We mould and assemble plastic toys in our own works and already sell a transmitter and a USB charging lead. We want a ready-to-fly toy quadcopter to go with them, for users of 14 and over.

1. Volume is 60,000 a year.
2. It obeys our four-channel 2.4 GHz transmitter out to 30 m.
3. It runs on 3.7 V nominal. The battery must fit our charging lead, which takes a keyed two-pole plug of 2 mm pitch, 6 x 3 mm in section.
4. One charge gives 0.12 hours of lively flight, at a mean draw of 14 W.
5. On a full charge it lifts at least 1.4 times its own weight, so that a beginner can climb out of trouble.
6. Flying mass is at most 120 g.
7. With the rotors turning it stays within a 320 mm square.
8. Standing on a carpet, nothing but its supports comes within 10 mm of the floor.
9. After a fall of 1 m onto a wooden floor, the motors and the battery are still in place. What touches the floor must not scratch it.
10. The pilot can tell the front from the rear in dim light.
11. The owner changes the battery by hand and a broken propeller with a small screwdriver.
12. Assembly is by hand at benches, by people who change jobs often. A connection made in the wrong place must not burn anything.
13. Our presses take tools with two moving side cores at most.
14. Works cost is to be 11 US dollars or less, without transmitter and charging lead.

## Design

**What the flight asks**

A draw of 14 W at 3.7 V is 3.8 A. Over 0.12 h that uses 0.45 Ah, so I take a 500 mAh pouch cell, 7.5 x 25 x 42 mm and 14 g. I budget 95 g in the air. The pieces add up to nearer 109 g by estimate, so I use 109 g for loads: 0.109 x 9.81 / 4 = 0.27 N a rotor in a hover.

**Large slow propellers, and so a gear**

Brushless motors could drive the propellers directly, but each needs its own three-phase controller. The cost aim rules them out. A 7 x 20 mm coreless brushed motor needs one transistor and a diode. It gives 0.72 mN m an ampere and takes 1.5 A at full power.

A 135 mm propeller asks about 3.5 mN m in a hover. Driven directly, that is 4.9 A, more than the 3.9 A the motor draws when blocked. A 65 mm propeller at the same thrust still asks 3.5 x 65 / 135 = 1.7 mN m, or 2.4 A, and about twice the air power.

One spur stage solves it: module 0.3, 10 and 64 teeth, 6.4 to 1, centres 11.1 mm apart. At nine tenths efficiency the rotor gets 5.5 mN m at the motor's rated 1.4 A and 5.9 at 1.5 A. A hover takes about 3,650 rpm and full throttle on a full cell gives 4,560. The lift ratio is (4560 / 3650)² = 1.6, and the torque needed there is 3.5 x 1.6 = 5.6 mN m. Full throttle is therefore for short bursts.

The 320 mm square would admit propellers of 151 mm at the same relative spacing. For the same lift ratio of 1.6 they would ask 5.6 x 151 / 135 = 6.3 mN m, more than the 5.9 that the motor and this gear give at 1.5 A. I keep 135 mm, on shafts 106 mm from the middle, with 15 mm between neighbouring discs.

**The motor stands in the leg**

The cell's box hangs 15 mm below the undersides of the arms' ends, so the aircraft needs legs. A can standing up from the gear would end at 61 mm, and the blades dip below 58 mm there. A can lying in the arm needs a crown gear, which must be set in more directions than a spur pair. I hang the motor shaft-up in a hollow pod under each arm. The pod is then leg, motor housing and lamp housing in one, with a soft TPE foot directly under the motor.

**Two shells and one level seam**

A flat X frame under a canopy would need separate covers for gears and leads. Two ABS shells with 0.95 mm walls meet in one plane 39 mm above the floor and make each arm a closed tube. Eighteen screws come from below, so none shows on top. The lower shell carries everything, and the upper one is only a lid until it is screwed down.

The lower shell is the one difficult mould. One side core forms the nose's lamp hole. The other forms the open rear part of the battery box's top and the seats of the door's hinge. That uses up the allowance for one tool. Every other moulding opens without slides, which keeps its tool cheap: the vents of the upper shell and the pods all lie along the pull.

**Holding 11.1 mm**

If one piece held the motor and another the rotor, their tolerances would add up in teeth only 0.7 mm high. One carrier holds both. The seats of the motor and the lower bush are formed in the same half of its mould and the upper bush's in the other, so the halves must line up closely. It is PBT with 30% glass, which keeps its size in damp and round a warm can. The teeth have room to run with their axes 0.1 mm closer or further apart.

The rotor turns on a 2 mm ground pin in two bronze bushes, 8.9 mm between their middles. The tooth force is 5.9 / 9.6 = 0.61 N, or 0.65 N along the line of action. The upper bush, below the gear, takes about 0.86 N of radial load from the teeth, which is 0.17 MPa on 2 x 2.5 mm.

Lift goes from the propeller's screw into the gear's spindle, then through the pin, a pressed collar and a steel washer into the lower bush. Torque takes another way: a tongue on the acetal gear drives a slot in the polypropylene hub, so the screw needn't carry any. The gears reverse the motor's sense, which matters when motors are paired with propellers. Like senses stand on each diagonal.

Pinion, collar and motor seat hold by their press alone, so their bores have limits of their own. The motor's seat is 6.895 to 6.98 mm on a 7 mm can. The pinion also has five crush ribs. Two ribs in the pod stop 1 mm under the can and catch it in a hard landing.

**A cell that comes out by hand**

The cell drops out through a door in the belly together with its connector. Screws would need a tool, and a separate hinge pin would add a piece. The door snaps in on two stubs with springy cheeks. A square barb locks it, and only a push on its tab frees it. I estimate that the barb holds 35 N, still to be tested. The door leaves at least 0.5 mm under the cell for swelling.

**Board, aerial and lamps**

One 44 x 38 mm board lies over the battery box on four silicone mounts, because the gyro must not feel the motors. A printed aerial would lie within about 10 mm of the cell's foil anywhere on the board, so I use a wire. A quarter wave at 2.4 GHz is 31 mm. Upright it would pierce the dome, so it bends over. Green lamps at the front, red ones at the rear and a white one in the nose show the heading.

Motors have two-pole plugs and lamps three-pole ones with a dead middle. A lamp's plug is 4.35 mm wide and can't enter a motor socket's 3.1 mm mouth. A motor's contacts are 1.25 mm apart, and a lamp socket's live ones 2.5 mm, so a plug forced in closes no circuit.

**Leads**

Each arm carries a motor pair on one side of its screw bosses and a lamp pair on the other. Ribs pinch them 3.5 mm below the seam, away from the closing shell. They drop into the pod through a split in the motor's sleeve. The supply leads loop through two holes in the board, which spares their solder.

**Order of work**

1. Cement lamps and lenses, push in the feet, and screw the pods on.
2. Build each drive on the bench: bushes, gear with its pin, washer, collar pressed up against a 0.2 mm feeler, then the motor with its pinion.
3. Screw the drives in and clip the leads.
4. Fit the board, plug in, and test every lamp and rotor.
5. Close the upper shell, then fit propellers, foam, cell and door.

A propeller comes off with one screw. To open the shell, the propellers come off first.

**Check against the brief**

- 60,000 a year: mould cavities and bench hours are still to be worked out.
- Range of 30 m: to be tested, once the radio's protocol is matched to the transmitter's.
- 3.7 V and the charging plug: met, with one cell and a keyed two-pole plug of 2 mm pitch, 6 x 3 mm.
- 0.12 h at 14 W: the cell holds 0.50 Ah against 0.45; to be tested.
- Lift of 1.4 times the weight on a full charge: 1.6 calculated; to be tested. I expect only about 1.3 at mid charge.
- 120 g: not shown yet. The estimate of 109 g is 14 g over my own budget and leaves only 11 g, so all parts, leads and the board's components must be weighed before release.
- 320 mm square: met, 285 mm.
- 10 mm off the floor: met on a hard floor, 13.5 mm under the latch's tab; only the legs reach lower. On a carpet the feet may sink 3.5 mm at most, which needs a trial. The legs' lamp windows begin about 9 mm up, and I count them as part of the supports.
- Fall of 1 m: to be tested, also for scratches. The feet are soft, but a tilted fall lands on harder plastic. The cell's blow on the door has to be worked out against the barb's 35 N.
- Front from rear: lamps fitted; visibility to be tested.
- Propeller by screwdriver: met, one cross-recess screw each. Battery by hand: no tool is needed, but the force on the latch's tab has to be measured.
- Wrong connections: met by calculation on the board, but open at the cell's own plug. Leads crossed there would make the charging lead charge the cell backwards, so cells must be ordered with plugs fitted and their polarity tested. The supply leads can be soldered to each other's pads, so a MOSFET in the board's return blocks a reversed supply, and the board stays dead until they are changed over. It has at most 7 milliohms and takes 6.1 x 0.007 = 0.04 V at full throttle, which costs about 1% of the speed. Lamps still fit each other's sockets. With resistors for 10 mA in the green and white lamps' circuits, a red one in their place might take 30 mA against its rated 20. I give those circuits 150 ohms each. A red lamp drops at least 1.6 V, so there it takes at most (4.2 - 1.6) / 150 = 17 mA on a full cell. The green and white lamps are dimmer for it, at about (3.7 - 3.0) / 150 = 5 mA. Each lamp keeps its colour in any socket, so such a swap does no harm. Swapped motors burn nothing, but the bench test must catch them.
- Two side cores: met, two for the lower shell and none elsewhere.
- 11 dollars: not costed. Brushed motors, one pod and one carrier for all arms, one lens mould for two tints, and one main screw size serve it.

Other trade-offs remain. The three press fits are near the closest that moulding holds, so their core pins must be fitted at the first articles. With the axes 0.1 mm too far apart, I estimate that the contact ratio falls to 1.17. The vents leave the inside open to dust and water. In flight there is no emergency stop beyond the throttle and two cut-offs, for a blocked rotor and for loss of signal. The controller cuts all four motors when the signal has failed for 0.5 s. That delay is a first value, to be settled by test, as too short a one drops the aircraft at every brief gap.

design.py (build123d, millimetres) builds the pieces and their assembly, and ends with product, the parts list, where each made piece names the folder of its shop programs. Its other words: bodies: what moves as one, the first standing still; joins: how the copies of a body hold; joints: a tree, each at 0 in the pose drawn; after: joints that move first; holds_by: the pair that keeps a setting, or hand, or load; lifted: off the floor for this move; stops: copies that meet at the end of a range; couples: gears, screws, belts and cables; cables: drawn only; order: each copy with the way it comes from, and how far; show: about six seconds of the product at work; comes_out: pulls right out; limbs: a latch, tab or flap that bends as part of its piece; yearly: how many are made in a year; spec: the ratings, loads, sizes and flows of such a product; drives: what moves each axis; balances: it walks, flies, swims or balances; tolerances: datums, sizes and fits that matter, by piece. Part 1 of 2:

FILE: design.py
"""Toy quadcopter with four geared brushed motors. Nose toward -y; along an arm, u runs outward and v across."""

import functools
import math
from bisect import bisect

from build123d import *


# Layout
ARM = 106  # middle of the aircraft to a rotor shaft
ARMS = {"front left": 315, "front right": 225, "rear right": 135, "rear left": 45}
CLOCKWISE = ("front left", "rear right")
ANTICLOCKWISE = tuple(name for name in ARMS if name not in CLOCKWISE)
SEAM = 39  # height of the joint between the shells
WALL, DRAFT = 0.95, 1
MODULE, PINION_TEETH, GEAR_TEETH = 0.3, 10, 64
MESH = MODULE * (PINION_TEETH + GEAR_TEETH) / 2
MOTOR_U = ARM - MESH

# Hull: in plan each flank is a hyperbola; across an arm the section is half an ellipse
WAIST = 25  # u and v of a flank's middle
OUTLINE = [(40, WAIST**2 / 40), (50, 12.8), (60, 10.8), (70, 9.5), (80, 8.9), (86, 9), (91, 9.8), (96, 11.5), (101, 13.3), (ARM, 14)]  # u, half width
DOME = [(0, 18.8), (24, 16.7), (53, 11.3), (70, 7.9), (85, 5.9), (95, 5.9), (104, 6.6)]  # radius, height over the seam
BELLY = [(0, 20), (24, 19), (40, 16.5), (60, 12), (75, 9.4), (88, 7.9), (104, 7)]  # radius, depth under the seam
CREASE = [(-20, 29), (-4, 20), (5, 14.8), (19, 10.2), (35, 7.4), (52, 5.4), (70, 4), (86, 3.5)]  # u, v on the rear left and front right arms
CREASE_RISE = [(-20, 0), (0, 1.2), (15, 1.6), (40, 1.3), (65, 0.7), (86, 0)]  # u, height
CREASE_FADE, CREASE_SHARP_U = 5, 22
STRETCHES = (0, 12, 27, 47.5, 70, 88.5, ARM)  # an arm is lofted in these lengths
LOBE_U, LOBE_R, LOBE_H = 117, 5, 3.6  # swelling over the screw at each arm's tip

# Vents: u, v of the inner end; all of a row end at one height
VENT_W, BELLY_VENT_W = 1.8, 1.5
ARM_VENTS, ARM_VENT_Z = [(52.8 + 4 * k, 7.6) for k in range(4)], 42.2
HEAD_VENTS, HEAD_VENT_Z = [(92 + 4.2 * k, 5 + k) for k in range(3)], 41.5
BELLY_VENTS, BELLY_VENT_Z = [(39 + 3.2 * k, 11) for k in range(4)], 35.2

# Crown round each rotor shaft
CROWN_Z, CROWN_H, CROWN_R, CROWN_BORE, CROWN_DRAFT = 46.7, 3.6, 7.2, 7.2, 5
CROWN_LOBE_R, CROWN_LOBE_ANGLE, CROWN_END_R, CROWN_BLEND = 2, 61, 6.2, 0.5
CROWN_HOLES = {0: 1.3, CROWN_LOBE_ANGLE: 1.9, -CROWN_LOBE_ANGLE: 1.9}
MOTOR_HOLE = 2.1

# Tapping screws 1.4 x 4, their bosses and the seam's tabs
SCREW_D, SCREW_L, SCREW_HEAD, SCREW_HEAD_H, SCREW_WASHER = 1.4, 4, 2.7, 1.16, 4
PILOT, PILOT_DEPTH, PILOT_DRAFT, CLEAR = 1.1, 7, 0.6, 1.6
BOSS_D, WELL_D, WELL_BOSS_D, SPIGOT_PLAY = 3.3, 3.1, 4.9, 0.3
SPIGOT_Z, SCREW_Z = SEAM - 1, SEAM - 2
ARM_SCREWS, WAIST_SCREW_X = (44, 63, 81, 118.3), 29.5
TABS, TAB_W, TAB_L, TAB_H, TAB_PLAY = (50.5, 72), 0.8, 1.3, 1.2, 0.3
RIB = 0.8
GEAR_RELIEF_U = ARM + 11.3  # inboard of this, the boss at the arm's tip ends 1 under the gear's teeth

# Pod; rows: z, inboard end, outboard end, inboard radius, outboard radius
POD = [(2.8, 89.3, 100, 5.2, 3.6), (18, 88.6, 109.6, 6.1, 4.8), (30.5, 88, 115.2, 7, 7.4)]
POD_BOTTOM, POD_TOP, POD_HEEL = POD[0][0], POD[-1][0], 1.6
POD_VENTS, POD_VENT_W, POD_VENT_V = [(91.8, 20.5, 30), (96.1, 23.7, 0), (100.4, 26.9, 0)], 1.4, 6  # u, lower end, turn that sets it square to the wall
WINDOW = [(104.5, 9.5), (105, 14), (106.4, 18), (109.3, 22.1), (113.8, 25.9)]  # u, z of the lens's edge, seen across the arm
LENS_RISE, FOOT_D, FOOT_R = 0.7, 7, 1.1
POD_FLOOR, FLOOR_Z = 1.1, POD_TOP + 1  # the pod's floor, and the head's floor over it
POD_SCREW, POD_DOWEL, DOWEL_D = (103.6, 4.9), (111.6, 4), 1.2
LEAD_SLOT_U, LEAD_SLOT = MOTOR_U - 3.2, (4.7, 6.8)  # the leads' way into the pod
MOTOR_REST, MOTOR_REST_V, MOTOR_REST_GAP = 1.1, 2.9, 1  # ribs under the can's rim keep a hard landing from driving the motor out; the gap is wider than a lead
FOOT_STEM, FOOT_BARB, FOOT_TIP = 3.4, 4.1, 2
LAMP_D, LAMP_FLANGE, LAMP_L, LAMP_LEGS, LAMP_PITCH = 3, 3.8, 5.2, 1.5, 2.54  # LED 3 mm with cropped legs
LAMP_U, LAMP_Z, LAMP_BORE, LAMP_SEAT, LENS_GAP = 102, 16, 3.1, 4.9, 0.05

# Nose and battery box
NOSE_W, NOSE_Y, NOSE_R, NOSE_KNEE, NOSE_CHIN = 28.4, -34.5, 7, 23, (-26, 17.6)
NOSE_LENS_D, NOSE_LENS_Z, NOSE_LENS_RISE = 10, 29.7, 1.4
NOSE_FLANGE, NOSE_FLANGE_T, NOSE_SEAT, NOSE_LAMP_BACK = 11.4, 1.4, NOSE_Y + 1.4, 4.2
BOX_W, BOX_FRONT, BOX_REAR, BOX_BOTTOM, BOX_TOP, BOX_R = 30, -23.7, 46, 15.5, 26.8, 4
BOX_LID_Y = 28  # from here back, the box's top is in the open and falls by its draft
LIP_W, LIP_Y = 24, -27.3  # the door's finger lip

# Bay and cell
BAY_W, BAY_FRONT, BAY_REAR, BAY_TOP, BAY_R, BAY_DRAFT = 27.6, -20.6, 44.8, 25.6, 2.7, 0.6
GATE_PAD, GATE_PAD_D = (-15.3, 0), 2.8  # a rib on the box's side takes the sprue
ROOF_VENTS, ROOF_VENT = (-9, 0, 9), (18, 4)
LEAD_WINDOW_XY, LEAD_WINDOW = (0, 26.5), (8.6, 5)  # the supply socket passes through
CELL, CELL_Y = (25, 42, 7.5), 1.6  # pouch cell 752540 with its protection board; the door leaves 0.6 for swelling
CELL_Z, CELL_REAR = BAY_TOP - CELL[2], CELL_Y + CELL[1] / 2
CELL_LEAD_GAP = (6.9, 11.5)  # in the wall behind the cell
CELL_PAD, CELL_PAD_SEAT, SUPPLY_PAD = (18, 10, 1.2), 0.2, (6, 5, 4)  # soft foam; the shut door squeezes each by about 0.4
BAY_PAD, BAY_PAD_Y = (20, 5, 1.6), 10.5  # soft foam before and beside the cell, which squeezes it by about 0.4
SUPPLY_SOCKET, SUPPLY_PLUG, SUPPLY_PITCH, SUPPLY_DEPTH = (8, 7.4, 4.4), (8.5, 6, 3), 2, 5  # 2 mm pitch, two poles
SUPPLY_X, SUPPLY_Y, SUPPLY_Z, CRADLE_H, CRADLE_PLAY = -2.5, 35.8, BAY_TOP - SUPPLY_SOCKET[2] / 2, 2.8, 0.4
SUPPLY_PLUG_X = SUPPLY_X + SUPPLY_SOCKET[0] / 2 - SUPPLY_DEPTH

# Door; its hinge is two stubs on springy cheeks, which snap into the box's sides
DOOR_T, DOOR_HEEL, DOOR_PLAY, DOOR_SWING = 1.8, 2.2, 0.25, 125  # thickness at the latch and at the hinge
DOOR_NECK, DOOR_TAIL, DOOR_TAIL_T = 25, 2.7, 0.9  # width over the cheeks; the tail between them covers the hinge, and is bevelled to let the connector out
DOOR_TOP = BOX_BOTTOM + DOOR_T
DOOR_PARTING = BOX_BOTTOM + DOOR_TAIL_T / 2
STUB_D, STUB_L, STUB_SEAT, STUB_LEDGE = 1.8, 2.2, 2.1, 1
CHEEK_T, CHEEK_L, CHEEK_H, CHEEK_RUN, CHEEK_SLIT, CHEEK_BEND = 1.5, 12.5, 5.8, 3.6, 1.6, 4.5
KNUCKLE_R = STUB_LEDGE + STUB_SEAT / 2
HINGE_Y, HINGE_Z = 40.3, BOX_BOTTOM + KNUCKLE_R
DOOR_STOP_Y = HINGE_Y + KNUCKLE_R * math.tan(math.radians(DOOR_SWING / 2))
DOOR_STOPS = [(DOOR_NECK / 2 - CHEEK_T - 0.2, BAY_W, 1), (7.5, 8.5, 0.25)]  # x, x, reach: the open door's cheeks and plate lie on their bevels

# Latch: a hairpin spring on the door, with a square barb that only a push on its tab frees
LATCH_W, LATCH_T, LATCH_ROOT, LATCH_BACK, LATCH_TAB = 14, 0.8, 1.4, 1.1, 1  # thickness of the spring leg, the stiff leg's foot and top, and the tab
LATCH_Y, LATCH_Z, LATCH_GAP, TAB_Z = -21.9, 27.2, 1.5, 13.5  # the stiff leg's back; the bow's middle and its width inside; the tab's end
LATCH_BEND, LATCH_PLAY, TAB_WINDOW, TAB_RELIEF = 10, 0.2, LATCH_W + 2, 0.8
LEDGE_Y, LEDGE_Z, KEEPER = -26.4, 19, 2.4  # the ledge is the top of a keeper under the chin
BARB, BARB_PLAY, BARB_LAND, BARB_RAMP_H = 1, 0.3, 0.4, 3.5  # the barb lies 1 on the ledge, and dips by its play as it lets go
LATCH_LEG_Y = LATCH_Y - LATCH_BACK - LATCH_GAP - 0.1  # the spring leg's back, at the bow
DOOR_SLOPE = (DOOR_HEEL - DOOR_T) / (HINGE_Y - LATCH_Y)

# Board
BOARD, BOARD_Z, BOARD_R = (44, 38, 0.8), 29, 3
BOARD_TOP = BOARD_Z + BOARD[2]
MOUNT_XY, MOUNT_HOLE, MOUNT_D, MOUNT_FLANGE, MOUNT_SQUEEZE = (17, 14), 4, 6, 1.2, 0.3
POST_D, POST_TIP, POST_TOP = 4.6, 2.8, BOARD_TOP + MOUNT_FLANGE - MOUNT_SQUEEZE
MOUNTS = [(sx * MOUNT_XY[0], sy * MOUNT_XY[1]) for sx in (1, -1) for sy in (1, -1)]
MOTOR_SOCKET, LAMP_SOCKET, NOSE_SOCKET = (10.3, 16), (19.2, 8), (0, -16)
SUPPLY_PADS, AERIAL_PAD = [(0, 16), (0, 12.6)], (-19.2, 0)
RELIEF_TAB, RELIEF_R, RELIEF_HOLE, RELIEF_HOLES = (8, 9.8), 1, 1.5, [(2, 26.8), (-2, 24.8)]  # the supply leads loop through a tab, which spares their solder
SOCKET, PLUG, PLUG_PITCH, SOCKET_FLOOR = (4.25, 3.2, 4.2), (3.1, 2.2, 4), 1.25, 1.2  # Molex PicoBlade, two poles; each further pole adds a pitch
MOTOR_POLES, LAMP_POLES = 2, 3  # a lamp's plug is too wide for a motor's socket; its middle pole is dead, so a motor's plug closes no circuit in a lamp's socket
PLUG_TOP, PLUG_GRIP = BOARD_TOP + SOCKET_FLOOR + PLUG[2], 0.03
SWITCH_X, SWITCH, SWITCH_LEVER, SWITCH_TRAVEL = 19.2, (8.6, 4.4, 4.5), (2, 1.5, 4), 2
SWITCH_PINS, SWITCH_LEGS = (-2, 0, 2), (-4.1, 4.1)
SWITCH_WELL, SWITCH_WELL_Z = (6.4, 12), 22.3  # its roof stays 1.2 under the switch, so that the board floats on its mounts
SOCKET_HOLE, SWITCH_HOLE, SWITCH_LEG_HOLE, SUPPLY_HOLE, AERIAL_HOLE = 0.5, 0.9, 1.5, 1.1, 0.6
AERIAL_D, AERIAL_TAIL, AERIAL_RISE, AERIAL_R, AERIAL_TOP = 0.5, 1.5, 18, 3, 8.3  # 31 over the board: a quarter wave at 2.4 GHz

# Leads
MOTOR_LEAD, LAMP_LEAD, SUPPLY_LEAD = 0.8, 0.6, 1.3  # 28, 30 and 22 AWG
CLIPS, CLIP_TOP, CLIP_PINCH, LEAD_Z = ARM_SCREWS[1:3], SEAM - 1, 0.1, SEAM - 3.5  # a rib beside each of these bosses pinches a pair against it
DROPS = (0.7, 2)  # v of a pair on its way down into the pod
MOTOR_LOOP, SUPPLY_BEND, CELL_LEAD_X = 2.5, 4, 8.2

# Drive
CARRIER_Z, CARRIER_T, CARRIER_R, SPOKE = 37, 1.2, 9.6, 1.3
EAR, EAR_R, EAR_TIE, CARRIER_REST = (96, 6.5), 1.8, (98.6, 4.6), (107.5, 10.8)
MOTOR_D, MOTOR_L, MOTOR_SHAFT, MOTOR_SHAFT_L = 7, 20, 1, 5  # coreless motor 7 x 20
MOTOR_SEAT, MOTOR_GRIP, MOTOR_RING, MOTOR_SEAT_L, MOTOR_SLEEVE = 6.94, 5, 4, 10, 8.9  # below its closed ring the sleeve is split
SLEEVE_SLOT, PINION_WAY = 5.6, 4.4  # the leads run down in the split
CRUSH_RIBS, CRUSH_D, CRUSH_H = 6, 0.8, 0.05  # the bushes are pressed onto ribs; the seat's size is that over their crests
TUBE_D, TUBE_Z = 6.1, 27.2
BUSH_BORE, BUSH_D, BUSH_L, BUSH_SEAT, BUSH_PROUD = 2.03, 4, 2.5, 3.92, 0.2  # bore 2 E7, drawn with its play on the shaft
GEAR_Z = CARRIER_Z + CARRIER_T + BUSH_PROUD
GEAR_FACE, GEAR_RIM_Z, GEAR_RIM_R, GEAR_WEB, GEAR_HOLES, GEAR_HOLE, GEAR_HOLE_R = 2, 0.6, 8.2, 0.9, 6, 3.6, 5.5
GEAR_HUB_D, GEAR_HUB_L, TONGUE, TONGUE_H, TONGUE_PLAY = 5.6, 3.4, 1.4, 2.2, 0.25
SPINDLE_D, SPINDLE_TOP, SPINDLE_DRAFT = 3.6, 60.9, 0.5  # the gear's spindle carries the propeller and takes its screw
PRESSURE_ANGLE, SHIFT, DEDENDUM = 20, 0.3, 1.4  # shift: plus on the pinion, minus on the gear; the teeth run with their axes 0.1 closer or further apart
PINION_BACKLASH, GEAR_BACKLASH = 0.02, 0.07
PINION_Z, PINION_CAP, PINION_BORE, PINION_LEAD_IN = 38.5, 0.8, 0.97, (1.15, 0.3)  # its blind bore stops on the shaft's end
PINION_RIBS, PINION_RIB_D, PINION_RIB_H = 5, 0.4, 0.03  # crush ribs under every other tooth keep the widest bore tight
PINION_DEPTH = CARRIER_Z + MOTOR_SHAFT_L - PINION_Z
SHAFT_D, SHAFT_L, SHAFT_CHAMFER, COLLAR_D, COLLAR_L, COLLAR_BORE = 2, 30, 0.2, 4, 2.6, 1.94
PINION_FIT, COLLAR_FIT, MOTOR_FIT = (-0.01, 0.05), (-0.03, 0.035), (-0.045, 0.04)  # limits of the bores that hold by their press alone
WASHER_T, END_PLAY = 0.2, 0.2  # the play is set by pressing the collar up against a feeler
SLEEVE_GAP = 0.4  # between gear and propeller, so that the propeller seats on the spindle's end
WASHER_Z = TUBE_Z - BUSH_PROUD - END_PLAY - WASHER_T
SHAFT_Z = WASHER_Z - COLLAR_L
SHAFT_TOP = SHAFT_Z + SHAFT_L
PROP_SCREW_L = 5
VOLTS, IDLE_AMPS, HOVER_AMPS, RATED_AMPS, FULL_AMPS = 3.7, 0.08, 0.9, 1.4, 1.5
ROTOR_RPM = 4560  # full throttle on a full cell, less 0.69 V lost in cell, leads and the MOSFET against reversed supply: 1.6 times the weight, 1.3 at mid charge; it hovers at about 3650
RATIO = GEAR_TEETH / PINION_TEETH
TORQUE_PER_AMP = 0.00072 * RATIO * 0.9  # a motor gives 0.72 mN m an ampere; the gears pass on nine tenths
RATED_TORQUE, PEAK_TORQUE = (round((amps - IDLE_AMPS) * TORQUE_PER_AMP, 4) for amps in (RATED_AMPS, FULL_AMPS))  # a hover asks 0.0035

# Propeller; rows: radius, leading edge (y, z), trailing edge (y, z), camber, thickness
PROP_R, PROP_Z, SLEEVE_D, HUB_WELL = 67.5, GEAR_Z + GEAR_HUB_L + SLEEVE_GAP, 5.5, 3.5
HUB_TOP = 64 - PROP_Z
SLEEVE_BORE, SLEEVE_LEAD_IN, HUB_WEB = SPINDLE_D + 0.08, 0.3, 1.2
BLADE = [
    (0, 5.8, 62.6, -5.8, 62.6, 1.7, 1.4),
    (6, 5.8, 63.7, -7.2, 59.9, 1.9, 1.35),
    (13, 5.8, 63.9, -11, 56.8, 2.1, 1.25),
    (21, 5.8, 63.9, -13.5, 55.2, 2.1, 1.15),
    (30, 5.8, 63.9, -12.4, 56.3, 1.8, 1.05),
    (42, 5.7, 63.9, -9.6, 58.3, 1.3, 0.95),
    (55, 5.5, 63.9, -6.6, 60.3, 0.8, 0.85),
    (PROP_R, 5.2, 63.9, -3.7, 62.2, 0.4, 0.8),
]
TIP_ROUND, TIP_CORNER, BLADE_EDGE = 8, 2, 0.6  # the blunt edges are drawn square
BLADE_STRETCHES = (-PROP_R, -PROP_R + TIP_ROUND, -30, -10, 10, 30, PROP_R - TIP_ROUND, PROP_R)
BLADE_ANGLES = {"front left": 43, "front right": -50, "rear right": 51, "rear left": -41}

UP, DOWN = (Align.CENTER, Align.CENTER, Align.MIN), (Align.CENTER, Align.CENTER, Align.MAX)


def curve(rows, start=0.0):
    """A smooth function through rows (x, y). It leaves the first with the slope start and is level from the last on."""
    xs, ys = zip(*rows)
    steps = [b - a for a, b in zip(xs, xs[1:])]
    rates = [(b - a) / h for a, b, h in zip(ys, ys[1:], steps)]
    slopes = [start] + [0.0] * len(steps)
    for i in list(range(1, len(steps))) * 30:
        a, b = steps[i - 1], steps[i]
        slopes[i] = (b * (3 * rates[i - 1] - slopes[i - 1]) + a * (3 * rates[i] - slopes[i + 1])) / (2 * (a + b))

    def at(x):
        k = min(max(bisect(xs, x) - 1, 0), len(steps) - 1)
        h = steps[k]
        t = min(max((x - xs[k]) / h, 0), 1)
        return ys[k] + t * t * (3 - 2 * t) * (ys[k + 1] - ys[k]) + h * t * (1 - t) * ((1 - t) * slopes[k] - t * slopes[k + 1])

    return at


outline = curve(OUTLINE, -OUTLINE[0][1] / OUTLINE[0][0])
height = {1: curve(DOME), -1: curve(BELLY)}
crease_v, crease_rise = curve(CREASE, -0.55), curve(CREASE_RISE)


def across(u, v):
    """0 on an arm's ridge, 1 on the seam."""
    return u * v / WAIST**2 if u < OUTLINE[0][0] else v / outline(u)


def crease_lift(u, v, creased, soft):
    """How far the two creases raise the dome. They are sharp along their own arms and melt away across the other two."""
    u, v = (u, v) if creased else (v, -u)
    lift = 0
    for a, b in ((u, v), (-u, -v)):
        blur = soft + (max(0, CREASE_SHARP_U - a) / 10) ** 2
        lift += crease_rise(a) * math.exp(-math.hypot(b - crease_v(a), blur) / CREASE_FADE)
    return lift


def hull_point(r, hand, turn, side, inset, creased):
    """A point of the rib that runs from the ridge at r (turn 0) to the seam (turn 90), inset under the skin."""
    rim_u = r + WAIST * max(0, 1 - r / 80) ** 2
    t = math.sin(math.radians(turn))
    u, v = r + (rim_u - r) * t, hand * t / across(rim_u, 1)
    full = math.sqrt(max(0, 1 - across(u, v) ** 2)) * (turn < 90)
    point = Vector(u, v, full * height[side](math.hypot(u, v)))
    level = lambda p: across(p.X, p.Y) ** 2 + (p.Z / height[side](math.hypot(p.X, p.Y))) ** 2
    normal = Vector(*(level(point + d) - level(point - d) for d in (Vector(1e-4, 0, 0), Vector(0, 1e-4, 0), Vector(0, 0, 1e-4))))
    point -= Vector(normal.X * (r < ARM), normal.Y, normal.Z).normalized() * inset
    lift = full * crease_lift(u, v, creased, 1.5 * inset) if side > 0 else 0
    return Vector(point.X, point.Y, SEAM + side * (point.Z + lift))


def shoulder(r, hand, creased):
    """The turn at which a rib of the dome crosses the crease; without one, a line that runs on from it."""
    plain = 24
    if hand > 0 and creased:
        low, high = 0, 90
        for _ in range(45):
            turn = (low + high) / 2
            p = hull_point(r, hand, turn, 1, 0, creased)
            low, high = (turn, high) if p.Y < crease_v(p.X) else (low, turn)
        past = min(max(0, r - 75) / 25, 1)
        return turn + (plain - turn) * past * past * (3 - 2 * past)
    if hand < 0 and not creased:
        return plain + (shoulder(0, 1, True) - plain) * max(0, 1 - r / 40) ** 4 - r * 2.2 * max(0, 1 - r / 60) ** 5
    return plain


def rib(r, hand, side, inset, creased):
    """The edges of one rib, from the ridge to the seam."""
    at = lambda turn: hull_point(r, hand, turn, side, inset, creased)
    stops = (0, shoulder(r, hand, creased), 90) if side > 0 and not inset else (0, 90)
    edges = []
    for a, b in zip(stops, stops[1:]):
        count = 9 if b - a == 90 else 7 if a else 3
        step = (b - a) / count
        ways = [(at(a + step / 100) - at(a)) * 100, (at(b) - at(b - step / 100)) * 100]
        if not a and r:
            ways[0] = ways[0] if r < 100 else Vector(0, ways[0].Y, 0)
        edges.append(Edge.make_spline([at(a + step * k) for k in range(count)] + [at(b)], ways, parameters=list(range(count + 1)), scale=False))
    return edges


@functools.cache
def hull(side, inset=0.0):
    """The smooth X above (1) or below (-1) the seam, as a solid; with an inset, the room inside it."""
    faces = []
    for creased, angles in ((True, (45, 225)), (False, (135, 315))):
        stretches = [[[rib(a + (b - a) * k / 5, hand, side, inset, creased) for hand in (-1, 1)] for k in range(6)] for a, b in zip(STRETCHES, STRETCHES[1:])]
        arm = [face for ribs in stretches for face in Shell.make_loft([Wire(right[::-1] + left) for right, left in ribs]).faces()]
        arm += [Face.revolve(edge, 180, Axis((ARM, 0, 0), (0, 0, 1))) for edge in stretches[-1][-1][0]]
        faces += [face.rotate(Axis.Z, angle) for face in arm for angle in angles]
    skin = Shell(faces)
    rim = [e for e in skin.edges() if all(abs(e.position_at(t).Z - SEAM) < 1e-4 for t in (0, 0.5, 1))]
    solid = Solid(Shell([*skin.faces(), Face(Wire(rim))]))
    return solid.fix()


def polar(r, angle):
    return r * math.cos(math.radians(angle)), r * math.sin(math.radians(angle))


def on_arms(*spots):
    """Places on all four arms, from (u, v) or (u, v, z); x of each place points outward."""
    return [Rot(0, 0, angle) * Pos(*spot) for angle in ARMS.values() for spot in spots]


def peg(d, z0, z1, draft=DRAFT):
    """A round boss or pin on the z axis: d across at its free end z1, growing toward its root z0."""
    big = d / 2 + abs(z1 - z0) * math.tan(math.radians(draft))
    low, high = (big, d / 2) if z1 > z0 else (d / 2, big)
    base = Plane.XY.offset(min(z0, z1))
    return Solid.make_cone(low, high, abs(z1 - z0), base) if draft else Solid.make_cylinder(d / 2, abs(z1 - z0), base)


def pilot(mouth, floor):
    """A tapping screw's hole: full size at its mouth, narrowing by its draft."""
    d = PILOT - 2 * abs(floor - mouth) * math.tan(math.radians(PILOT_DRAFT))
    return peg(d, mouth + math.copysign(1, mouth - floor), floor, PILOT_DRAFT)


def oblong(x, y, z, width, length, radius):
    wire = Wire.make_rect(width, length, Plane((x, y, z)))
    return wire.fillet_2d(radius, wire.vertices())


def block(x, y, width, length, z0, z1, radius=0.0, angle=DRAFT):
    """A drafted block about (x, y): width by length at its free end z1, growing toward its root z0."""
    with BuildPart() as part:
        with BuildSketch(Plane((x, y, z1))):
            RectangleRounded(width, length, radius) if radius else Rectangle(width, length)
        extrude(amount=z0 - z1)
        if angle:
            draft([f for f in part.faces() if abs(f.normal_at().Z) < 0.01], Plane((x, y, z1), z_dir=(0, 0, z1 - z0)), angle)
    return part.solid()


def vents(rows, width, end_z, side):
    """Blades that cut rows of slots into both flanks of each arm, from above (1) or below (-1); the slots have round ends."""
    blades = []
    for u, v in rows:
        reach = WAIST**2 / u + 1 - v if u < ARM_SCREWS[2] else 10
        blade = block(0, 0, width, reach, end_z + side * 9, end_z, width / 2 - 0.05)
        blade = blade.fillet(width / 2 - 0.15, blade.faces().sort_by(Axis.Z)[-(side < 0)].edges())
        blades += [place * blade for place in on_arms((u, v + reach / 2), (u, -v - reach / 2))]
    return blades


def lobes(side):
    with BuildPart() as lobe:
        with BuildSketch(Plane.XZ):
            Ellipse(LOBE_R, LOBE_H)
            Rectangle(LOBE_R, LOBE_H, align=(Align.MIN, Align.MIN if side > 0 else Align.MAX), mode=Mode.INTERSECT)
        revolve(axis=Axis.Z)
    return [place * Rot(0, 0, 180) * lobe.part for place in on_arms((LOBE_U, 0, SEAM))]


def crown():
    """A horseshoe with five lobes, open inboard."""
    with BuildPart() as part:
        with BuildSketch(Plane.XY.offset(CROWN_Z)) as plan:
            Circle(CROWN_R + 0.3)
            Polygon((0, 0), polar(2 * CROWN_R, 2 * CROWN_LOBE_ANGLE), (-2 * CROWN_R, 0), polar(2 * CROWN_R, -2 * CROWN_LOBE_ANGLE), align=None, mode=Mode.SUBTRACT)
            with Locations(*[polar(CROWN_R, k * CROWN_LOBE_ANGLE) for k in (-1, 0, 1)], *[polar(CROWN_END_R, k * CROWN_LOBE_ANGLE) for k in (-2, 2)]):
                Circle(CROWN_LOBE_R)
            Circle(CROWN_BORE / 2 + 0.9, mode=Mode.ADD)
            with Locations((-CROWN_R, 0)):
                Rectangle(2 * CROWN_R, CROWN_BORE - 0.6, mode=Mode.SUBTRACT)
            fillet([v for v in plan.vertices() if math.hypot(v.X, v.Y) > CROWN_R - 0.1], 1)
        extrude(amount=-CROWN_H)
        draft([f for f in part.faces() if abs(f.normal_at().Z) < 0.01], Plane.XY.offset(CROWN_Z), CROWN_DRAFT)
        fillet(part.faces().sort_by(Axis.Z)[-1].edges(), CROWN_BLEND)
    return part.part


SHELL_SCREWS = [*on_arms(*[(u, 0) for u in ARM_SCREWS]), Pos(WAIST_SCREW_X, 0), Pos(-WAIST_SCREW_X, 0)]


@functools.cache
def upper_openings():
    """Vents and holes of the upper shell, which reach through its wall from above."""
    top, low = CROWN_Z + 2, SEAM + 2.5
    holes = [Pos(ARM, 0) * peg(CROWN_BORE, top, low), Pos(MOTOR_U, 0) * peg(MOTOR_HOLE, top, low)]
    holes += [Pos(ARM, 0) * Pos(*polar(CROWN_R, angle)) * peg(d, top, low) for angle, d in CROWN_HOLES.items()]
    return [*vents(ARM_VENTS, VENT_W, ARM_VENT_Z, 1), *vents(HEAD_VENTS, VENT_W, HEAD_VENT_Z, 1), *[place * hole for place in on_arms((0, 0)) for hole in holes]]


@functools.cache
def upper_outside():
    """The upper shell as it looks from outside, still solid."""
    with BuildPart() as part:
        add([hull(1), *lobes(1)])
        with Locations(*on_arms((ARM, 0))):
            add(crown())
        add(upper_openings(), mode=Mode.SUBTRACT)
    return part.part


def upper_bosses(top):
    return [place * peg(BOSS_D, top, SPIGOT_Z, 0.8) for place in SHELL_SCREWS]


def upper_pilots():
    roof = lambda p: SEAM + (LOBE_H - 1.1 if p.length > ARM else min(PILOT_DEPTH - 1, height[1](p.length) - WALL))
    return [place * pilot(SPIGOT_Z, roof(place.position)) for place in SHELL_SCREWS]


@functools.cache
def upper_room():
    with BuildPart() as room:
        add(hull(1, WALL))
        add(upper_bosses(SEAM + 20), mode=Mode.SUBTRACT)
    return room.part


def make_upper_shell():
    with BuildPart() as shell:
        add(upper_outside())
        add(upper_room(), mode=Mode.SUBTRACT)
        add(upper_bosses(SEAM))  # the bosses' ends centre in the lower shell
        add(upper_pilots(), mode=Mode.SUBTRACT)
    return shell.part


def pod_section(z, inset=0.0, swell=0.0):
    """The pod's outline at height z: a round about the motor, joined to a second one outboard."""
    a, b, c = POD
    weights = [(z - q[0]) * (z - r[0]) / ((p[0] - q[0]) * (p[0] - r[0])) for p, q, r in ((a, b, c), (b, a, c), (c, a, b))]
    u0, u1, r0, r1 = (sum(w * row[i] for w, row in zip(weights, POD)) for i in range(1, 5))
    c0, c1 = u0 + r0, u1 - r1 - inset / 5 + swell * 0.7
    r0, r1 = r0 - inset, r1 - inset + swell * 0.3
    lean = math.degrees(math.acos((r0 - r1) / (c1 - c0)))
    at = lambda centre, r, angle: Vector(centre, 0, z) + Vector(*polar(r, angle))
    return Wire([
        Edge.make_three_point_arc(at(c1, r1, -lean), at(c1, r1, 0), at(c1, r1, lean)),
        Edge.make_line(at(c1, r1, lean), at(c0, r0, lean)),
        Edge.make_three_point_arc(at(c0, r0, lean), at(c0, r0, 180), at(c0, r0, -lean)),
        Edge.make_line(at(c0, r0, -lean), at(c1, r1, -lean)),
    ])


def lofted(*stretches):
    """One solid from lofts that follow each other, each a list of sections."""
    faces = [face for sections in stretches for face in Shell.make_loft(sections).faces()]
    return Solid(Shell([*faces, Face(stretches[0][0]), Face(stretches[-1][-1])])).fix()


def pod_body(top, inset=0.0):
    bottom, heel = POD_BOTTOM + POD_FLOOR * bool(inset), POD_BOTTOM + POD_HEEL + inset / 2
    corner = [pod_section(bottom + (heel - bottom) * rise, inset + (POD_HEEL - inset) * tuck) for rise, tuck in ((0, 0.8), (0.42, 0.25), (1, 0))]
    return lofted(corner, [pod_section(z, inset) for z in (heel, (heel + top) / 2, top)])


def pod_pad(z, inset):
    """The pod's outline carried up into the head, with draft."""
    with BuildPart() as pad:
        extrude(Face(pod_section(POD_TOP, inset).translate((0, 0, z - POD_TOP))), amount=SEAM - 2.5 - z + inset, dir=(0, 0, 1))
        draft([f for f in pad.faces() if abs(f.normal_at().Z) < 0.01], Plane((0, 0, z), z_dir=(0, 0, -1)), 2)
    return pad.solid()


def nose(inset):
    """The upright face that holds the nose lens, with its chin sloping back to the battery box."""
    back, (chin_y, chin_z) = BOX_FRONT + 12, NOSE_CHIN
    rows = [(chin_z + inset, chin_y + inset / 2, 1.4), (NOSE_KNEE + inset / 3, NOSE_Y + 0.25 + inset, 0.5), (SEAM - 2 + inset, NOSE_Y + inset, 0)]
    return Solid.make_loft([oblong(0, (y + back) / 2, z, NOSE_W - less - 2 * inset, back - y, NOSE_R - less - inset) for z, y, less in rows], ruled=True)


def battery_box():
    with BuildPart() as box:
        add(block(0, (BOX_FRONT + BOX_REAR) / 2, BOX_W - 0.3, BOX_REAR - BOX_FRONT, BOX_TOP + 1, BOX_BOTTOM, BOX_R, 0.7))
        split(bisect_by=Plane((0, BOX_LID_Y, BOX_TOP), z_dir=(0, 0.012, 1)), keep=Keep.BOTTOM)
        fillet(box.faces().sort_by(Axis.Z)[-1].edges(), 0.6)
        with Locations(GATE_PAD):
            add(peg(GATE_PAD_D, BOX_BOTTOM + 5.5, BOX_BOTTOM))
    return box.solid()


def both_sides(u, v, *z):
    return (u, v, *z), (u, -v, *z)


def cradle():
    """A frame under the bay's roof in which the supply socket is stowed; it is notched for the leads and the plug."""
    length, width, _ = (size + CRADLE_PLAY for size in SUPPLY_SOCKET)
    with BuildPart() as frame:
        with BuildSketch(Plane((SUPPLY_X, SUPPLY_Y, BAY_TOP - CRADLE_H))):
            RectangleRounded(length + 2 * WALL, width + 2 * WALL, WALL)
            Rectangle(length, width, mode=Mode.SUBTRACT)
            Rectangle(2 * length, 2 * SUPPLY_PITCH + 0.4, mode=Mode.SUBTRACT)
            Rectangle(length, SUPPLY_PLUG[1] + CRADLE_PLAY, align=(Align.MIN, Align.CENTER), mode=Mode.SUBTRACT)
        extrude(amount=CRADLE_H + 1)
    return frame.part


def bay():
    """The room for the cell, with the wall behind it, the guides of the door's stubs, its stops, and the supply socket's cradle."""
    low, roof = BOX_BOTTOM - 1, BAY_TOP + 1
    upright = lambda x0, x1, y0, y1, end=low: block((x0 + x1) / 2, (y0 + y1) / 2, abs(x1 - x0), y1 - y0, roof, end, 0, BAY_DRAFT)
    open_door = Plane((0, DOOR_STOP_Y, BOX_BOTTOM), z_dir=(0, *polar(1, DOOR_SWING - 90)))
    guide_x, ahead, behind = DOOR_NECK / 2 + DOOR_PLAY, HINGE_Y - STUB_SEAT / 2 - 0.05, HINGE_Y + STUB_SEAT / 2 + 0.05
    with BuildPart() as room:
        add(block(0, (BAY_FRONT + BAY_REAR) / 2, BAY_W - 0.2, BAY_REAR - BAY_FRONT - 0.2, low, BAY_TOP, BAY_R, BAY_DRAFT))
        wall = [upright(*span, CELL_REAR + 0.1, CELL_REAR + 0.1 + WALL, CELL_Z - 0.3) for span in ((-BAY_W, CELL_LEAD_GAP[0]), (CELL_LEAD_GAP[1], BAY_W))]  # it also keeps a squeezed door off the cell
        guides = [upright(sx * guide_x, sx * BAY_W, *span) for sx in (1, -1) for span in ((ahead - WALL, ahead), (behind, BOX_REAR))]
        stops = [upright(sx * a, sx * b, DOOR_STOP_Y - reach, BOX_REAR).split(open_door) for a, b, reach in DOOR_STOPS for sx in (1, -1)]
        add([*wall, *guides, *stops, cradle()], mode=Mode.SUBTRACT)
    return room.part


def bay_pad_places():
    """On the bay's front wall and twice on each side wall, level with the cell's middle; z points into the bay."""
    z = BAY_TOP - CELL[2] / 2
    inset = 0.1 - (BAY_TOP - z) * math.tan(math.radians(BAY_DRAFT))
    spots = [(0, BAY_FRONT + inset, 180), *[(sx * (BAY_W / 2 - inset), CELL_Y + sy * BAY_PAD_Y, -90 * sx) for sx in (1, -1) for sy in (1, -1)]]
    return [Pos(x, y, z) * Rot(0, 0, turn) * Rot(90 + BAY_DRAFT, 0, 0) for x, y, turn in spots]


def stub_seats():
    """A notch in each rear corner of the box, open to the rear. A stub lies on its floor, between the guides."""
    inner, half, run = BAY_W / 2 - 0.1, STUB_SEAT / 2, BOX_REAR + 2 - HINGE_Y
    flare = half + run * math.tan(math.radians(DRAFT))
    with BuildPart() as seats:
        with BuildSketch(*[Plane.YZ.offset(x) for x in (inner, -inner - STUB_L)]):
            with BuildLine():
                Polyline((HINGE_Y, HINGE_Z - half), (HINGE_Y + run, HINGE_Z - flare), (HINGE_Y + run, HINGE_Z + flare), (HINGE_Y, HINGE_Z + half))
                CenterArc((HINGE_Y, HINGE_Z), half, 90, 180)
            make_face()
        extrude(amount=STUB_L)
    return seats.solids()


def head_holes():
    """The holes in a head's floor: for motor and leads, the shaft's tube, and the pod's screws and dowels."""
    under = POD_TOP - 1
    motor = (Pos(MOTOR_U, 0) * peg(MOTOR_SLEEVE + 0.3, under, FLOOR_Z, 0)).fuse(block(LEAD_SLOT_U, 0, *LEAD_SLOT, under, FLOOR_Z, 1.6, 0))
    small = [Pos(*spot) * peg(d, under, FLOOR_Z, 0) for d, place in ((CLEAR, POD_SCREW), (DOWEL_D + 0.2, POD_DOWEL)) for spot in both_sides(*place)]
    return [motor, Pos(ARM, 0) * peg(TUBE_D + 0.2, under, FLOOR_Z, 0), *small]


@functools.cache
def lower_openings():
    """Bay, wells, vents and holes of the lower shell, which are formed from below."""
    low, roof = BOX_BOTTOM - 1, BOX_TOP + 0.8
    return [
        bay(),
        *[block(0, y, *ROOF_VENT, BAY_TOP - 1, roof, 0.8) for y in ROOF_VENTS],  # the cell's heat leaves through the roof
        block(*LEAD_WINDOW_XY, *LEAD_WINDOW, BAY_TOP - 1, roof, 1),
        block(0, BOX_FRONT, LIP_W + 1, 9, low, DOOR_TOP + 0.05),  # the shut door's lip lies in this notch
        block(0, (LEDGE_Y + LATCH_Y + DOOR_PLAY) / 2, LATCH_W + 2 * DOOR_PLAY, LATCH_Y + DOOR_PLAY - LEDGE_Y, low, LEDGE_Z + 0.2),  # the latch's way in
        block(SWITCH_X, 0, *SWITCH_WELL, low, SWITCH_WELL_Z, 2, 3),
        block(SWITCH_X, 0, SWITCH_LEVER[1] + 1, SWITCH_LEVER[0] + SWITCH_TRAVEL + 1, low, SWITCH_WELL_Z + 1.5, 0.4),
        *[place * peg(WELL_D, low, SCREW_Z, 0.5).fuse(peg(CLEAR, SCREW_Z, SPIGOT_Z, 0)) for place in SHELL_SCREWS],
        *[place * hole for place in on_arms((0, 0)) for hole in head_holes()],
        *vents(BELLY_VENTS, BELLY_VENT_W, BELLY_VENT_Z, -1),
    ]


def nose_hole(reach):
    """The hole for the nose lens, out to reach."""
    return Solid.make_cylinder(NOSE_LENS_D / 2 + 0.1, reach + NOSE_SEAT + 0.5, Plane((0, NOSE_SEAT + 0.5, NOSE_LENS_Z), z_dir=(0, -1, 0)))


@functools.cache
def lower_outside():
    """The lower shell as it looks from outside, still solid."""
    with BuildPart() as part:
        add([hull(-1), *lobes(-1), *[place * pod_pad(POD_TOP, 0) for place in on_arms((0, 0))], nose(0), battery_box()])
        add(block(0, LEDGE_Y, LATCH_W + 3, 2 * KEEPER, LEDGE_Z + 2, NOSE_CHIN[1], 1, 5))  # keeper
        add(lower_openings(), mode=Mode.SUBTRACT)
    return part.part


def tab_places(back):
    return on_arms(*[spot for u in TABS for spot in both_sides(u, outline(u) - WALL - back)])


def lower_tabs():
    """Tabs that stand inside the upper shell's rim and keep the seam flush."""
    return [place * block(0, 0, TAB_W, TAB_L, SEAM, SEAM + TAB_H) for place in tab_places(TAB_PLAY + TAB_L / 2)]


def lower_pins():
    """Spigot seats, the gears' reliefs, pilot holes and the latch's ledge, which are formed from above."""
    pins = [place * peg(BOSS_D + SPIGOT_PLAY, SEAM + 1, SPIGOT_Z, 2) for place in SHELL_SCREWS]
    pins += [place * block(0, 0, 2, WELL_BOSS_D + 1, SEAM + 1, SPIGOT_Z) for place in on_arms((GEAR_RELIEF_U - 1, 0))]
    pins += [place * peg(PILOT, CARRIER_Z + 1, CARRIER_Z + CARRIER_T - SCREW_L - 0.5, 0) for place in on_arms(*both_sides(*EAR))]
    pins += [Pos(*xy) * pilot(POST_TOP, POST_TOP - PILOT_DEPTH) for xy in MOUNTS]
    return [*pins, block(0, LEDGE_Y, LATCH_W + 1, 2 * (BARB + DOOR_PLAY), NOSE_KNEE, LEDGE_Z)]


def motor_side(name):
    """The sign of v on the side where an arm's motor leads run; the lamp's run on the other."""
    return 1 if ARMS[name] % 180 == 45 else -1


def lead_clips():
    """Ribs from the arms' walls. Each leaves a slot with a lead-in beside a screw's boss, which holds a pair of leads well under the seam."""
    clips = []
    for hand, d in ((1, MOTOR_LEAD), (-1, LAMP_LEAD)):
        clip = block(WELL_BOSS_D / 2 + 2 * d - CLIP_PINCH + 0.05 + 4, 0, 8, RIB, POD_TOP - 2, CLIP_TOP, 0, 0.5)
        clip = clip.chamfer(1, None, [clip.edges().group_by(Axis.Z)[-1].sort_by(Axis.X)[0]])
        clips += [Rot(0, 0, angle) * Pos(u, 0) * Rot(0, 0, 90 * hand * motor_side(name)) * clip for name, angle in ARMS.items() for u in CLIPS]
    return clips


@functools.cache
def lower_room():
    """The hollow of the lower shell, less what stands in it."""
    low = BOX_BOTTOM
    post = peg(POST_D, low, BOARD_Z - MOUNT_FLANGE).fuse(peg(POST_TIP, BOARD_Z - MOUNT_FLANGE, POST_TOP, 0.6))
    with BuildPart() as room:
        add([hull(-1, WALL), nose(WALL), *[place * pod_pad(FLOOR_Z, WALL) for place in on_arms((0, 0))]])
        add([
            block(0, (BAY_FRONT - 1.2 + BOX_REAR) / 2, BOX_W - 0.6, BOX_REAR - BAY_FRONT + 1, low, BOX_TOP, BOX_R - 0.2, BAY_DRAFT),  # battery box
            block(SWITCH_X - 1.5, 0, SWITCH_WELL[0] + 5, SWITCH_WELL[1] + 2, low, SWITCH_WELL_Z + 1, 3, 3),  # the switch's well, joined to the box
            block(0, NOSE_SEAT - 2.6, NOSE_FLANGE + 1.5, 5, NOSE_KNEE - 1, NOSE_LENS_Z + NOSE_FLANGE / 2 + 0.8, 0, 0.5),  # seat of the nose lens
            *[Pos(*xy) * post for xy in MOUNTS],
            *[place * peg(WELL_BOSS_D, low, SEAM, 0.5) for place in SHELL_SCREWS],
            *[place * peg(BOSS_D, POD_TOP, CARRIER_Z) for place in on_arms(*both_sides(*EAR))],
            *[place * block(0, 0, RIB, 5, POD_TOP, CARRIER_Z) for place in on_arms(*both_sides(*CARRIER_REST))],  # rests for the carrier's ring
            *[place * block(0, 0, TAB_W + 0.1, 2 * TAB_L + 0.9, low + 10, SEAM, 0, 0.6) for place in tab_places(0)],  # ribs under the tabs
            *lead_clips(),
        ], mode=Mode.SUBTRACT)
    return room.part


def make_lower_shell():
    with BuildPart() as shell:
        add(lower_outside())
        add(lower_room(), mode=Mode.SUBTRACT)
        add(lower_tabs())
        add([*lower_pins(), nose_hole(BOX_REAR), *stub_seats()], mode=Mode.SUBTRACT)
    return shell.part


def window(back=0.0):
    """What lies outboard of the lens's edge."""
    with BuildPart() as part:
        with BuildSketch(Plane.XZ):
            with BuildLine():
                edge = [(u - back, z) for u, z in WINDOW]
                Spline(*edge)
                Polyline(edge[-1], (ARM + 20, edge[-1][1] + 6), (ARM + 20, 0), (edge[0][0] - 0.2, 0), edge[0])
            make_face()
        extrude(amount=15, both=True)
    return part.solid()


FROM_POD = Pos(-MOTOR_U, 0)  # pod and lens have their origin on the floor, under the motor


def pod_outside():
    with BuildPart() as part:
        add(pod_body(POD_TOP))
        add([window(), Pos(MOTOR_U, 0) * peg(FOOT_STEM, 0, POD_BOTTOM + POD_FLOOR + 0.5, 0)], mode=Mode.SUBTRACT)
    return FROM_POD * part.part


def pod_room():
    with BuildPart() as room:
        add(pod_body(POD_TOP + 2, WALL))
        for u, z, turn in POD_VENTS:
            blade = block(0, 0, POD_VENT_W, 8, POD_TOP + 2, z)
            with Locations(*[Pos(u, way * POD_VENT_V) * Rot(0, 0, way * turn) for way in (1, -1)]):
                add(blade.fillet(POD_VENT_W / 2 - 0.1, blade.faces().sort_by(Axis.Z)[0].edges().filter_by(Axis.Y)))
        with Locations(*both_sides(*POD_SCREW)):
            add(peg(BOSS_D - 0.1, POD_BOTTOM + 5, POD_TOP + 3, 0.6), mode=Mode.SUBTRACT)
        with Locations(*both_sides(*POD_DOWEL)):
            add(peg(2 * DOWEL_D, POD_TOP - 9, POD_TOP + 3), mode=Mode.SUBTRACT)
        with Locations(*both_sides(MOTOR_U, MOTOR_REST_V + 2)):
            add(block(0, 0, MOTOR_REST, 4, POD_BOTTOM, CARRIER_Z - MOTOR_L - MOTOR_REST_GAP, 0, 0.6), mode=Mode.SUBTRACT)
    return FROM_POD * room.part


def pod_dowels():
    return [FROM_POD * Pos(*spot) * peg(DOWEL_D - 0.2, POD_TOP, FLOOR_Z - 0.1, 6) for spot in both_sides(*POD_DOWEL)]


def pod_pilots():
    return [FROM_POD * Pos(*spot) * peg(PILOT, FLOOR_Z, FLOOR_Z - SCREW_L - 0.6, 0) for spot in both_sides(*POD_SCREW)]


def make_pod():
    with BuildPart() as pod:
        add(pod_outside())
        add(pod_room(), mode=Mode.SUBTRACT)
        add(pod_dowels())
        add(pod_pilots(), mode=Mode.SUBTRACT)
    return pod.part


def make_pod_lens():
    low, high = WINDOW[0][1] - 1, WINDOW[-1][1] + 0.4
    lamp_axis = Plane((LAMP_U - MOTOR_U, 0, LAMP_Z), z_dir=(1, 0, 0))
    with BuildPart() as lens:
        add(FROM_POD * window(-LENS_GAP))
        with Locations(lamp_axis):
            add(peg(LAMP_SEAT, 6, 1))
        add(FROM_POD * Solid.make_loft([pod_section(low, 0, -0.1), pod_section((low + high) / 2, 0, LENS_RISE), pod_section(high, 0, 0.1)]), mode=Mode.INTERSECT)
        with Locations(lamp_axis):
            add(peg(LAMP_BORE, 0, LAMP_L + 0.1, 0), mode=Mode.SUBTRACT)
    return lens.part


def make_nose_lens():
    """Its origin is on the seat, and z points forward."""
    r, edge, flange = NOSE_LENS_D / 2, NOSE_SEAT - NOSE_Y, NOSE_FLANGE / 2
    lamp_rim, lamp_tip = 1 - NOSE_LAMP_BACK, LAMP_L + 0.1 - NOSE_LAMP_BACK
    with BuildPart() as lens:
        with BuildSketch(Plane.XZ):
            with BuildLine():
                Polyline(
                    (r, edge), (r, 0), (flange, 0), (flange, -NOSE_FLANGE_T), (LAMP_SEAT / 2 + 0.05, -NOSE_FLANGE_T), (LAMP_SEAT / 2, lamp_rim),
                    (LAMP_BORE / 2, lamp_rim), (LAMP_BORE / 2, lamp_tip), (0, lamp_tip), (0, edge + NOSE_LENS_RISE),
                )
                TangentArc((0, edge + NOSE_LENS_RISE), (r, edge), tangent=(1, 0))
            make_face()
        revolve(axis=Axis.Z)
    return lens.part


def make_foot():
    neck = POD_BOTTOM + POD_FLOOR
    with BuildPart() as foot:
        with BuildSketch(Plane.XZ) as profile:
            Polygon(
                (0, 0), (FOOT_D / 2, 0), (FOOT_D / 2, POD_BOTTOM), (FOOT_STEM / 2, POD_BOTTOM), (FOOT_STEM / 2, neck),
                (FOOT_BARB / 2, neck), (FOOT_BARB / 2, neck + 0.4), (FOOT_STEM / 2 - 0.5, neck + FOOT_TIP), (0, neck + FOOT_TIP),
                align=None,
            )
            fillet(profile.vertices().group_by(Axis.X)[-1].sort_by(Axis.Y)[0], FOOT_R)
        revolve(axis=Axis.Z)
    return foot.part


def blade_line(x, s, hand):
    """The camber line at radius x, s from the trailing (0) to the leading edge (1), or the reverse where x is negative: its point, and the blade's thickness there."""
    r, flip = min(abs(x), PROP_R), -1 if x < 0 else 1
    s = s if flip > 0 else 1 - s
    lead_y, lead_z, trail_y, trail_z, camber, thick = (column(r) for column in blade_columns)
    nose_cut, tail_cut = (1 - math.sqrt(1 - (0.97 * max(0, 1 - (PROP_R - r) / size)) ** 2) for size in (TIP_ROUND, TIP_CORNER))
    t = 0.15 * tail_cut + s * (1 - 0.75 * nose_cut - 0.15 * tail_cut)
    y, z = trail_y + (lead_y - trail_y) * t, trail_z + (lead_z - trail_z) * t + 4 * camber * t * (1 - t)
    return Vector(x, hand * flip * y, z - PROP_Z), BLADE_EDGE + (thick - BLADE_EDGE) * (1 - (2 * s - 1) ** 4)


def blade_column(i):
    """One column of the blade's rows as a function of the radius; at the hub each leading edge runs on into the other blade's trailing edge."""
    rows = [(row[0], row[i]) for row in BLADE]
    beyond = (2 * PROP_R - rows[-2][0], 2 * rows[-1][1] - rows[-2][1])
    return curve([*rows, beyond], {2: 0.33, 4: -0.33}.get(i, 0))


blade_columns = [blade_column(i) for i in range(1, 7)]

def blade_stations(a, b):
    """Six radii from a to b, closer together toward a tip."""
    ease = lambda t: math.sin(t * 1.35) / math.sin(1.35)
    return [a + (b - a) * (ease(k / 5) if b == PROP_R else 1 - ease(1 - k / 5) if a == -PROP_R else k / 5) for k in range(6)]


def blade_section(x, hand):
    """The four edges round the blade at x: its back, one edge, its face, the other edge."""
    line = [blade_line(x, k / 8, hand) for k in range(9)]
    top, bottom = ([p + Vector(0, 0, way * thick / 2) for p, thick in line] for way in (1, -1))
    spline = lambda points: Edge.make_spline(points, parameters=list(range(9)))
    return [spline(top), Edge.make_line(top[-1], bottom[-1]), spline(bottom[::-1]), Edge.make_line(bottom[0], top[0])]


def blades(section):
    """Both blades as one solid, lofted through section(x) from tip to tip."""
    return lofted(*[[section(x) for x in blade_stations(a, b)] for a, b in zip(BLADE_STRETCHES, BLADE_STRETCHES[1:])])


def hub_sleeve():
    return peg(SLEEVE_D, HUB_TOP, 0, 0.65)


def hub_pins():
    """The hub's hollows. From below: the taper that fits the gear's spindle, its lead-in and the slot for the gear's tongue. From above: the screw's well."""
    seat = SPINDLE_TOP - PROP_Z
    mouth = SLEEVE_BORE / 2 + seat * math.tan(math.radians(SPINDLE_DRAFT))
    slot = block(0, 0, SLEEVE_D + 2, TONGUE + TONGUE_PLAY, 0, TONGUE_H, 0, 0)
    groove = block(0, 0, SLEEVE_BORE - 0.4, CLEAR + 0.2, seat, seat + 0.2, 0.5, 0)  # clears the gate's mark on the spindle
    well = peg(HUB_WELL, HUB_TOP + 2, seat + HUB_WEB).fuse(peg(CLEAR, seat + 0.2, seat + HUB_WEB, 0))
    return [peg(SLEEVE_BORE, 0, seat, SPINDLE_DRAFT), Solid.make_cone(mouth + SLEEVE_LEAD_IN, mouth - SLEEVE_LEAD_IN, 4 * SLEEVE_LEAD_IN), slot, groove], well


def make_propeller(hand):
    """hand: 1 turns anticlockwise, seen from above. The origin is at the foot of the sleeve."""
    bore, well = hub_pins()
    with BuildPart() as prop:
        add(blades(lambda x: Wire(blade_section(x, hand))))
        add(hub_sleeve())
        add([*bore, well], mode=Mode.SUBTRACT)
    return prop.part


def make_propeller_ccw():
    return make_propeller(1)


def make_propeller_cw():
    return make_propeller(-1)


def latch_profile():
    """The latch from the side: a stiff leg rises from the door, and a spring leg comes down again with the barb and the tab."""
    face, seat = LEDGE_Y + LATCH_PLAY, LEDGE_Z + BARB_PLAY
    front, back = LATCH_LEG_Y - LATCH_T, LATCH_LEG_Y + LATCH_GAP + LATCH_BACK
    ramp_top = (face + (front - face) * BARB_RAMP_H / (LATCH_Z - seat), seat + BARB_RAMP_H)
    with BuildSketch(Plane.YZ) as profile:
        with BuildLine():
            outer = Polyline(
                (front, LATCH_Z), ramp_top, (LEDGE_Y - BARB, seat + BARB_LAND), (LEDGE_Y - BARB, seat), (face, seat),  # barb
                (face + 0.05, TAB_Z), (face + LATCH_TAB, TAB_Z), (face + LATCH_TAB + 0.05, seat), (ramp_top[0] + LATCH_T, ramp_top[1]), (LATCH_LEG_Y, LATCH_Z),  # tab
            )
            inner = Polyline((back - LATCH_BACK, LATCH_Z), (LATCH_Y - LATCH_ROOT, DOOR_TOP), (LATCH_Y - LATCH_ROOT, DOOR_TOP - 0.1), (LATCH_Y, DOOR_TOP - 0.1), (back, LATCH_Z))
            SagittaArc(outer @ 1, inner @ 0, LATCH_GAP / 2)
            SagittaArc(outer @ 0, inner @ 1, (back - front) / 2)
        make_face()
    return profile.sketch


def latch_taper():
    """The latch's width, which falls by the draft above and below the door's parting."""
    return block(0, LATCH_Y, LATCH_W - 0.3, 20, DOOR_PARTING, LATCH_Z + 4, 0, 0.6).fuse(block(0, LATCH_Y, LATCH_W - 0.1, 20, DOOR_PARTING, TAB_Z - 1, 0, 0.6))


def on_door(x, y):
    """A place on the door's sloping inner face."""
    return Pos(x, y, DOOR_TOP + (y - LATCH_Y) * DOOR_SLOPE) * Rot(math.degrees(math.atan(DOOR_SLOPE)), 0, 0)


def make_battery_door():
    """A plate that thickens toward the hinge, where a push on the open door bends it most."""
    front, root, window_y = BAY_FRONT + DOOR_PLAY, HINGE_Y - CHEEK_L, LATCH_Y - LATCH_ROOT
    with BuildPart() as door:
        with BuildSketch(Plane.XY.offset(BOX_BOTTOM)) as plan:
            with Locations((0, front)):
                Rectangle(BAY_W - 2 * DOOR_PLAY, root - front, align=(Align.CENTER, Align.MIN))
            fillet(plan.vertices().group_by(Axis.Y)[0], BAY_R)
            with Locations((0, LIP_Y)):
                RectangleRounded(LIP_W, 12, 2, align=(Align.CENTER, Align.MIN))  # finger lip
            with Locations((0, HINGE_Y + DOOR_TAIL)):
                RectangleRounded(DOOR_NECK - 2 * (CHEEK_T + CHEEK_SLIT), 2 * CHEEK_L, 0.5, align=(Align.CENTER, Align.MAX))  # covers the hinge
            with Locations((0, window_y)):
                Rectangle(TAB_WINDOW, 8, align=(Align.CENTER, Align.MAX), mode=Mode.SUBTRACT)  # room for the tab
        extrude(amount=2 * DOOR_HEEL)
        split(bisect_by=Plane(on_door(0, LATCH_Y)), keep=Keep.BOTTOM)
        chamfer([e for e in door.edges().group_by(Axis.Z)[0] if abs(e.center().Y - window_y) < 0.01], TAB_RELIEF)
        split(bisect_by=Plane((0, HINGE_Y + DOOR_TAIL, BOX_BOTTOM + DOOR_TAIL_T), z_dir=(0, DOOR_HEEL - DOOR_TAIL_T, DOOR_TAIL)), keep=Keep.BOTTOM)
        with Locations(on_door(0, CELL_Y)):
            Box(CELL_PAD[0] + 0.6, CELL_PAD[1] + 0.6, 2 * CELL_PAD_SEAT, mode=Mode.SUBTRACT)  # seat of the cell's pad
        add([cheek(), cheek().mirror(Plane.YZ), latch()])
    return door.part


STUB_BEVEL = Plane((DOOR_NECK / 2 + STUB_L, 0, HINGE_Z - STUB_D / 4), z_dir=(1, 0, 0.8))


def cheek():
    """A springy blade with its stub. The bevel on the stub's end rides up the box's wall as the door is pressed in."""
    root, top, outer, lean = HINGE_Y - CHEEK_L, BOX_BOTTOM + CHEEK_H, DOOR_NECK / 2, math.tan(math.radians(DRAFT))
    with BuildPart() as stub:
        with Locations(Plane((outer - CHEEK_T / 2, HINGE_Y, HINGE_Z), z_dir=(1, 0, 0))):
            Cylinder(STUB_D / 2, STUB_L + CHEEK_T / 2, align=UP)
        split(bisect_by=STUB_BEVEL, keep=Keep.BOTTOM)
    with BuildPart() as blade:
        with BuildSketch(Plane.YZ.offset(outer - CHEEK_T)):
            with BuildLine():
                Polyline((HINGE_Y, HINGE_Z + KNUCKLE_R), (root, top), (root - CHEEK_RUN / 2, top), (root - CHEEK_RUN, HINGE_Z + 1), (root - CHEEK_RUN, BOX_BOTTOM), (HINGE_Y, BOX_BOTTOM))
                CenterArc((HINGE_Y, HINGE_Z), KNUCKLE_R, -90, 180)
            make_face()
        extrude(amount=CHEEK_T)
        for x, way in ((outer, 1), (outer - CHEEK_T, -1)):
            split(bisect_by=Plane((x, 0, HINGE_Z), z_dir=(way, 0, lean)), keep=Keep.BOTTOM)  # draft above the axis
        add(stub.part)
    return blade.part


def latch():
    with BuildPart() as part:
        extrude(latch_profile(), amount=LATCH_W, both=True)
        add(latch_taper(), mode=Mode.INTERSECT)
    return part.part


def bush_seat():
    """A drafted bore from z = 0 up, with its crush ribs and a lead-in."""
    depth = BUSH_L - BUSH_PROUD
    with BuildPart() as seat:
        add(peg(BUSH_SEAT + 2 * CRUSH_H, 0, depth, 0.5))
        with PolarLocations((BUSH_SEAT + CRUSH_D) / 2, CRUSH_RIBS):
            Cylinder(CRUSH_D / 2, depth, align=UP, mode=Mode.SUBTRACT)
        Cone(BUSH_D / 2 + 0.2, BUSH_SEAT / 2 - 0.05, 0.4, align=UP)
    return seat.part
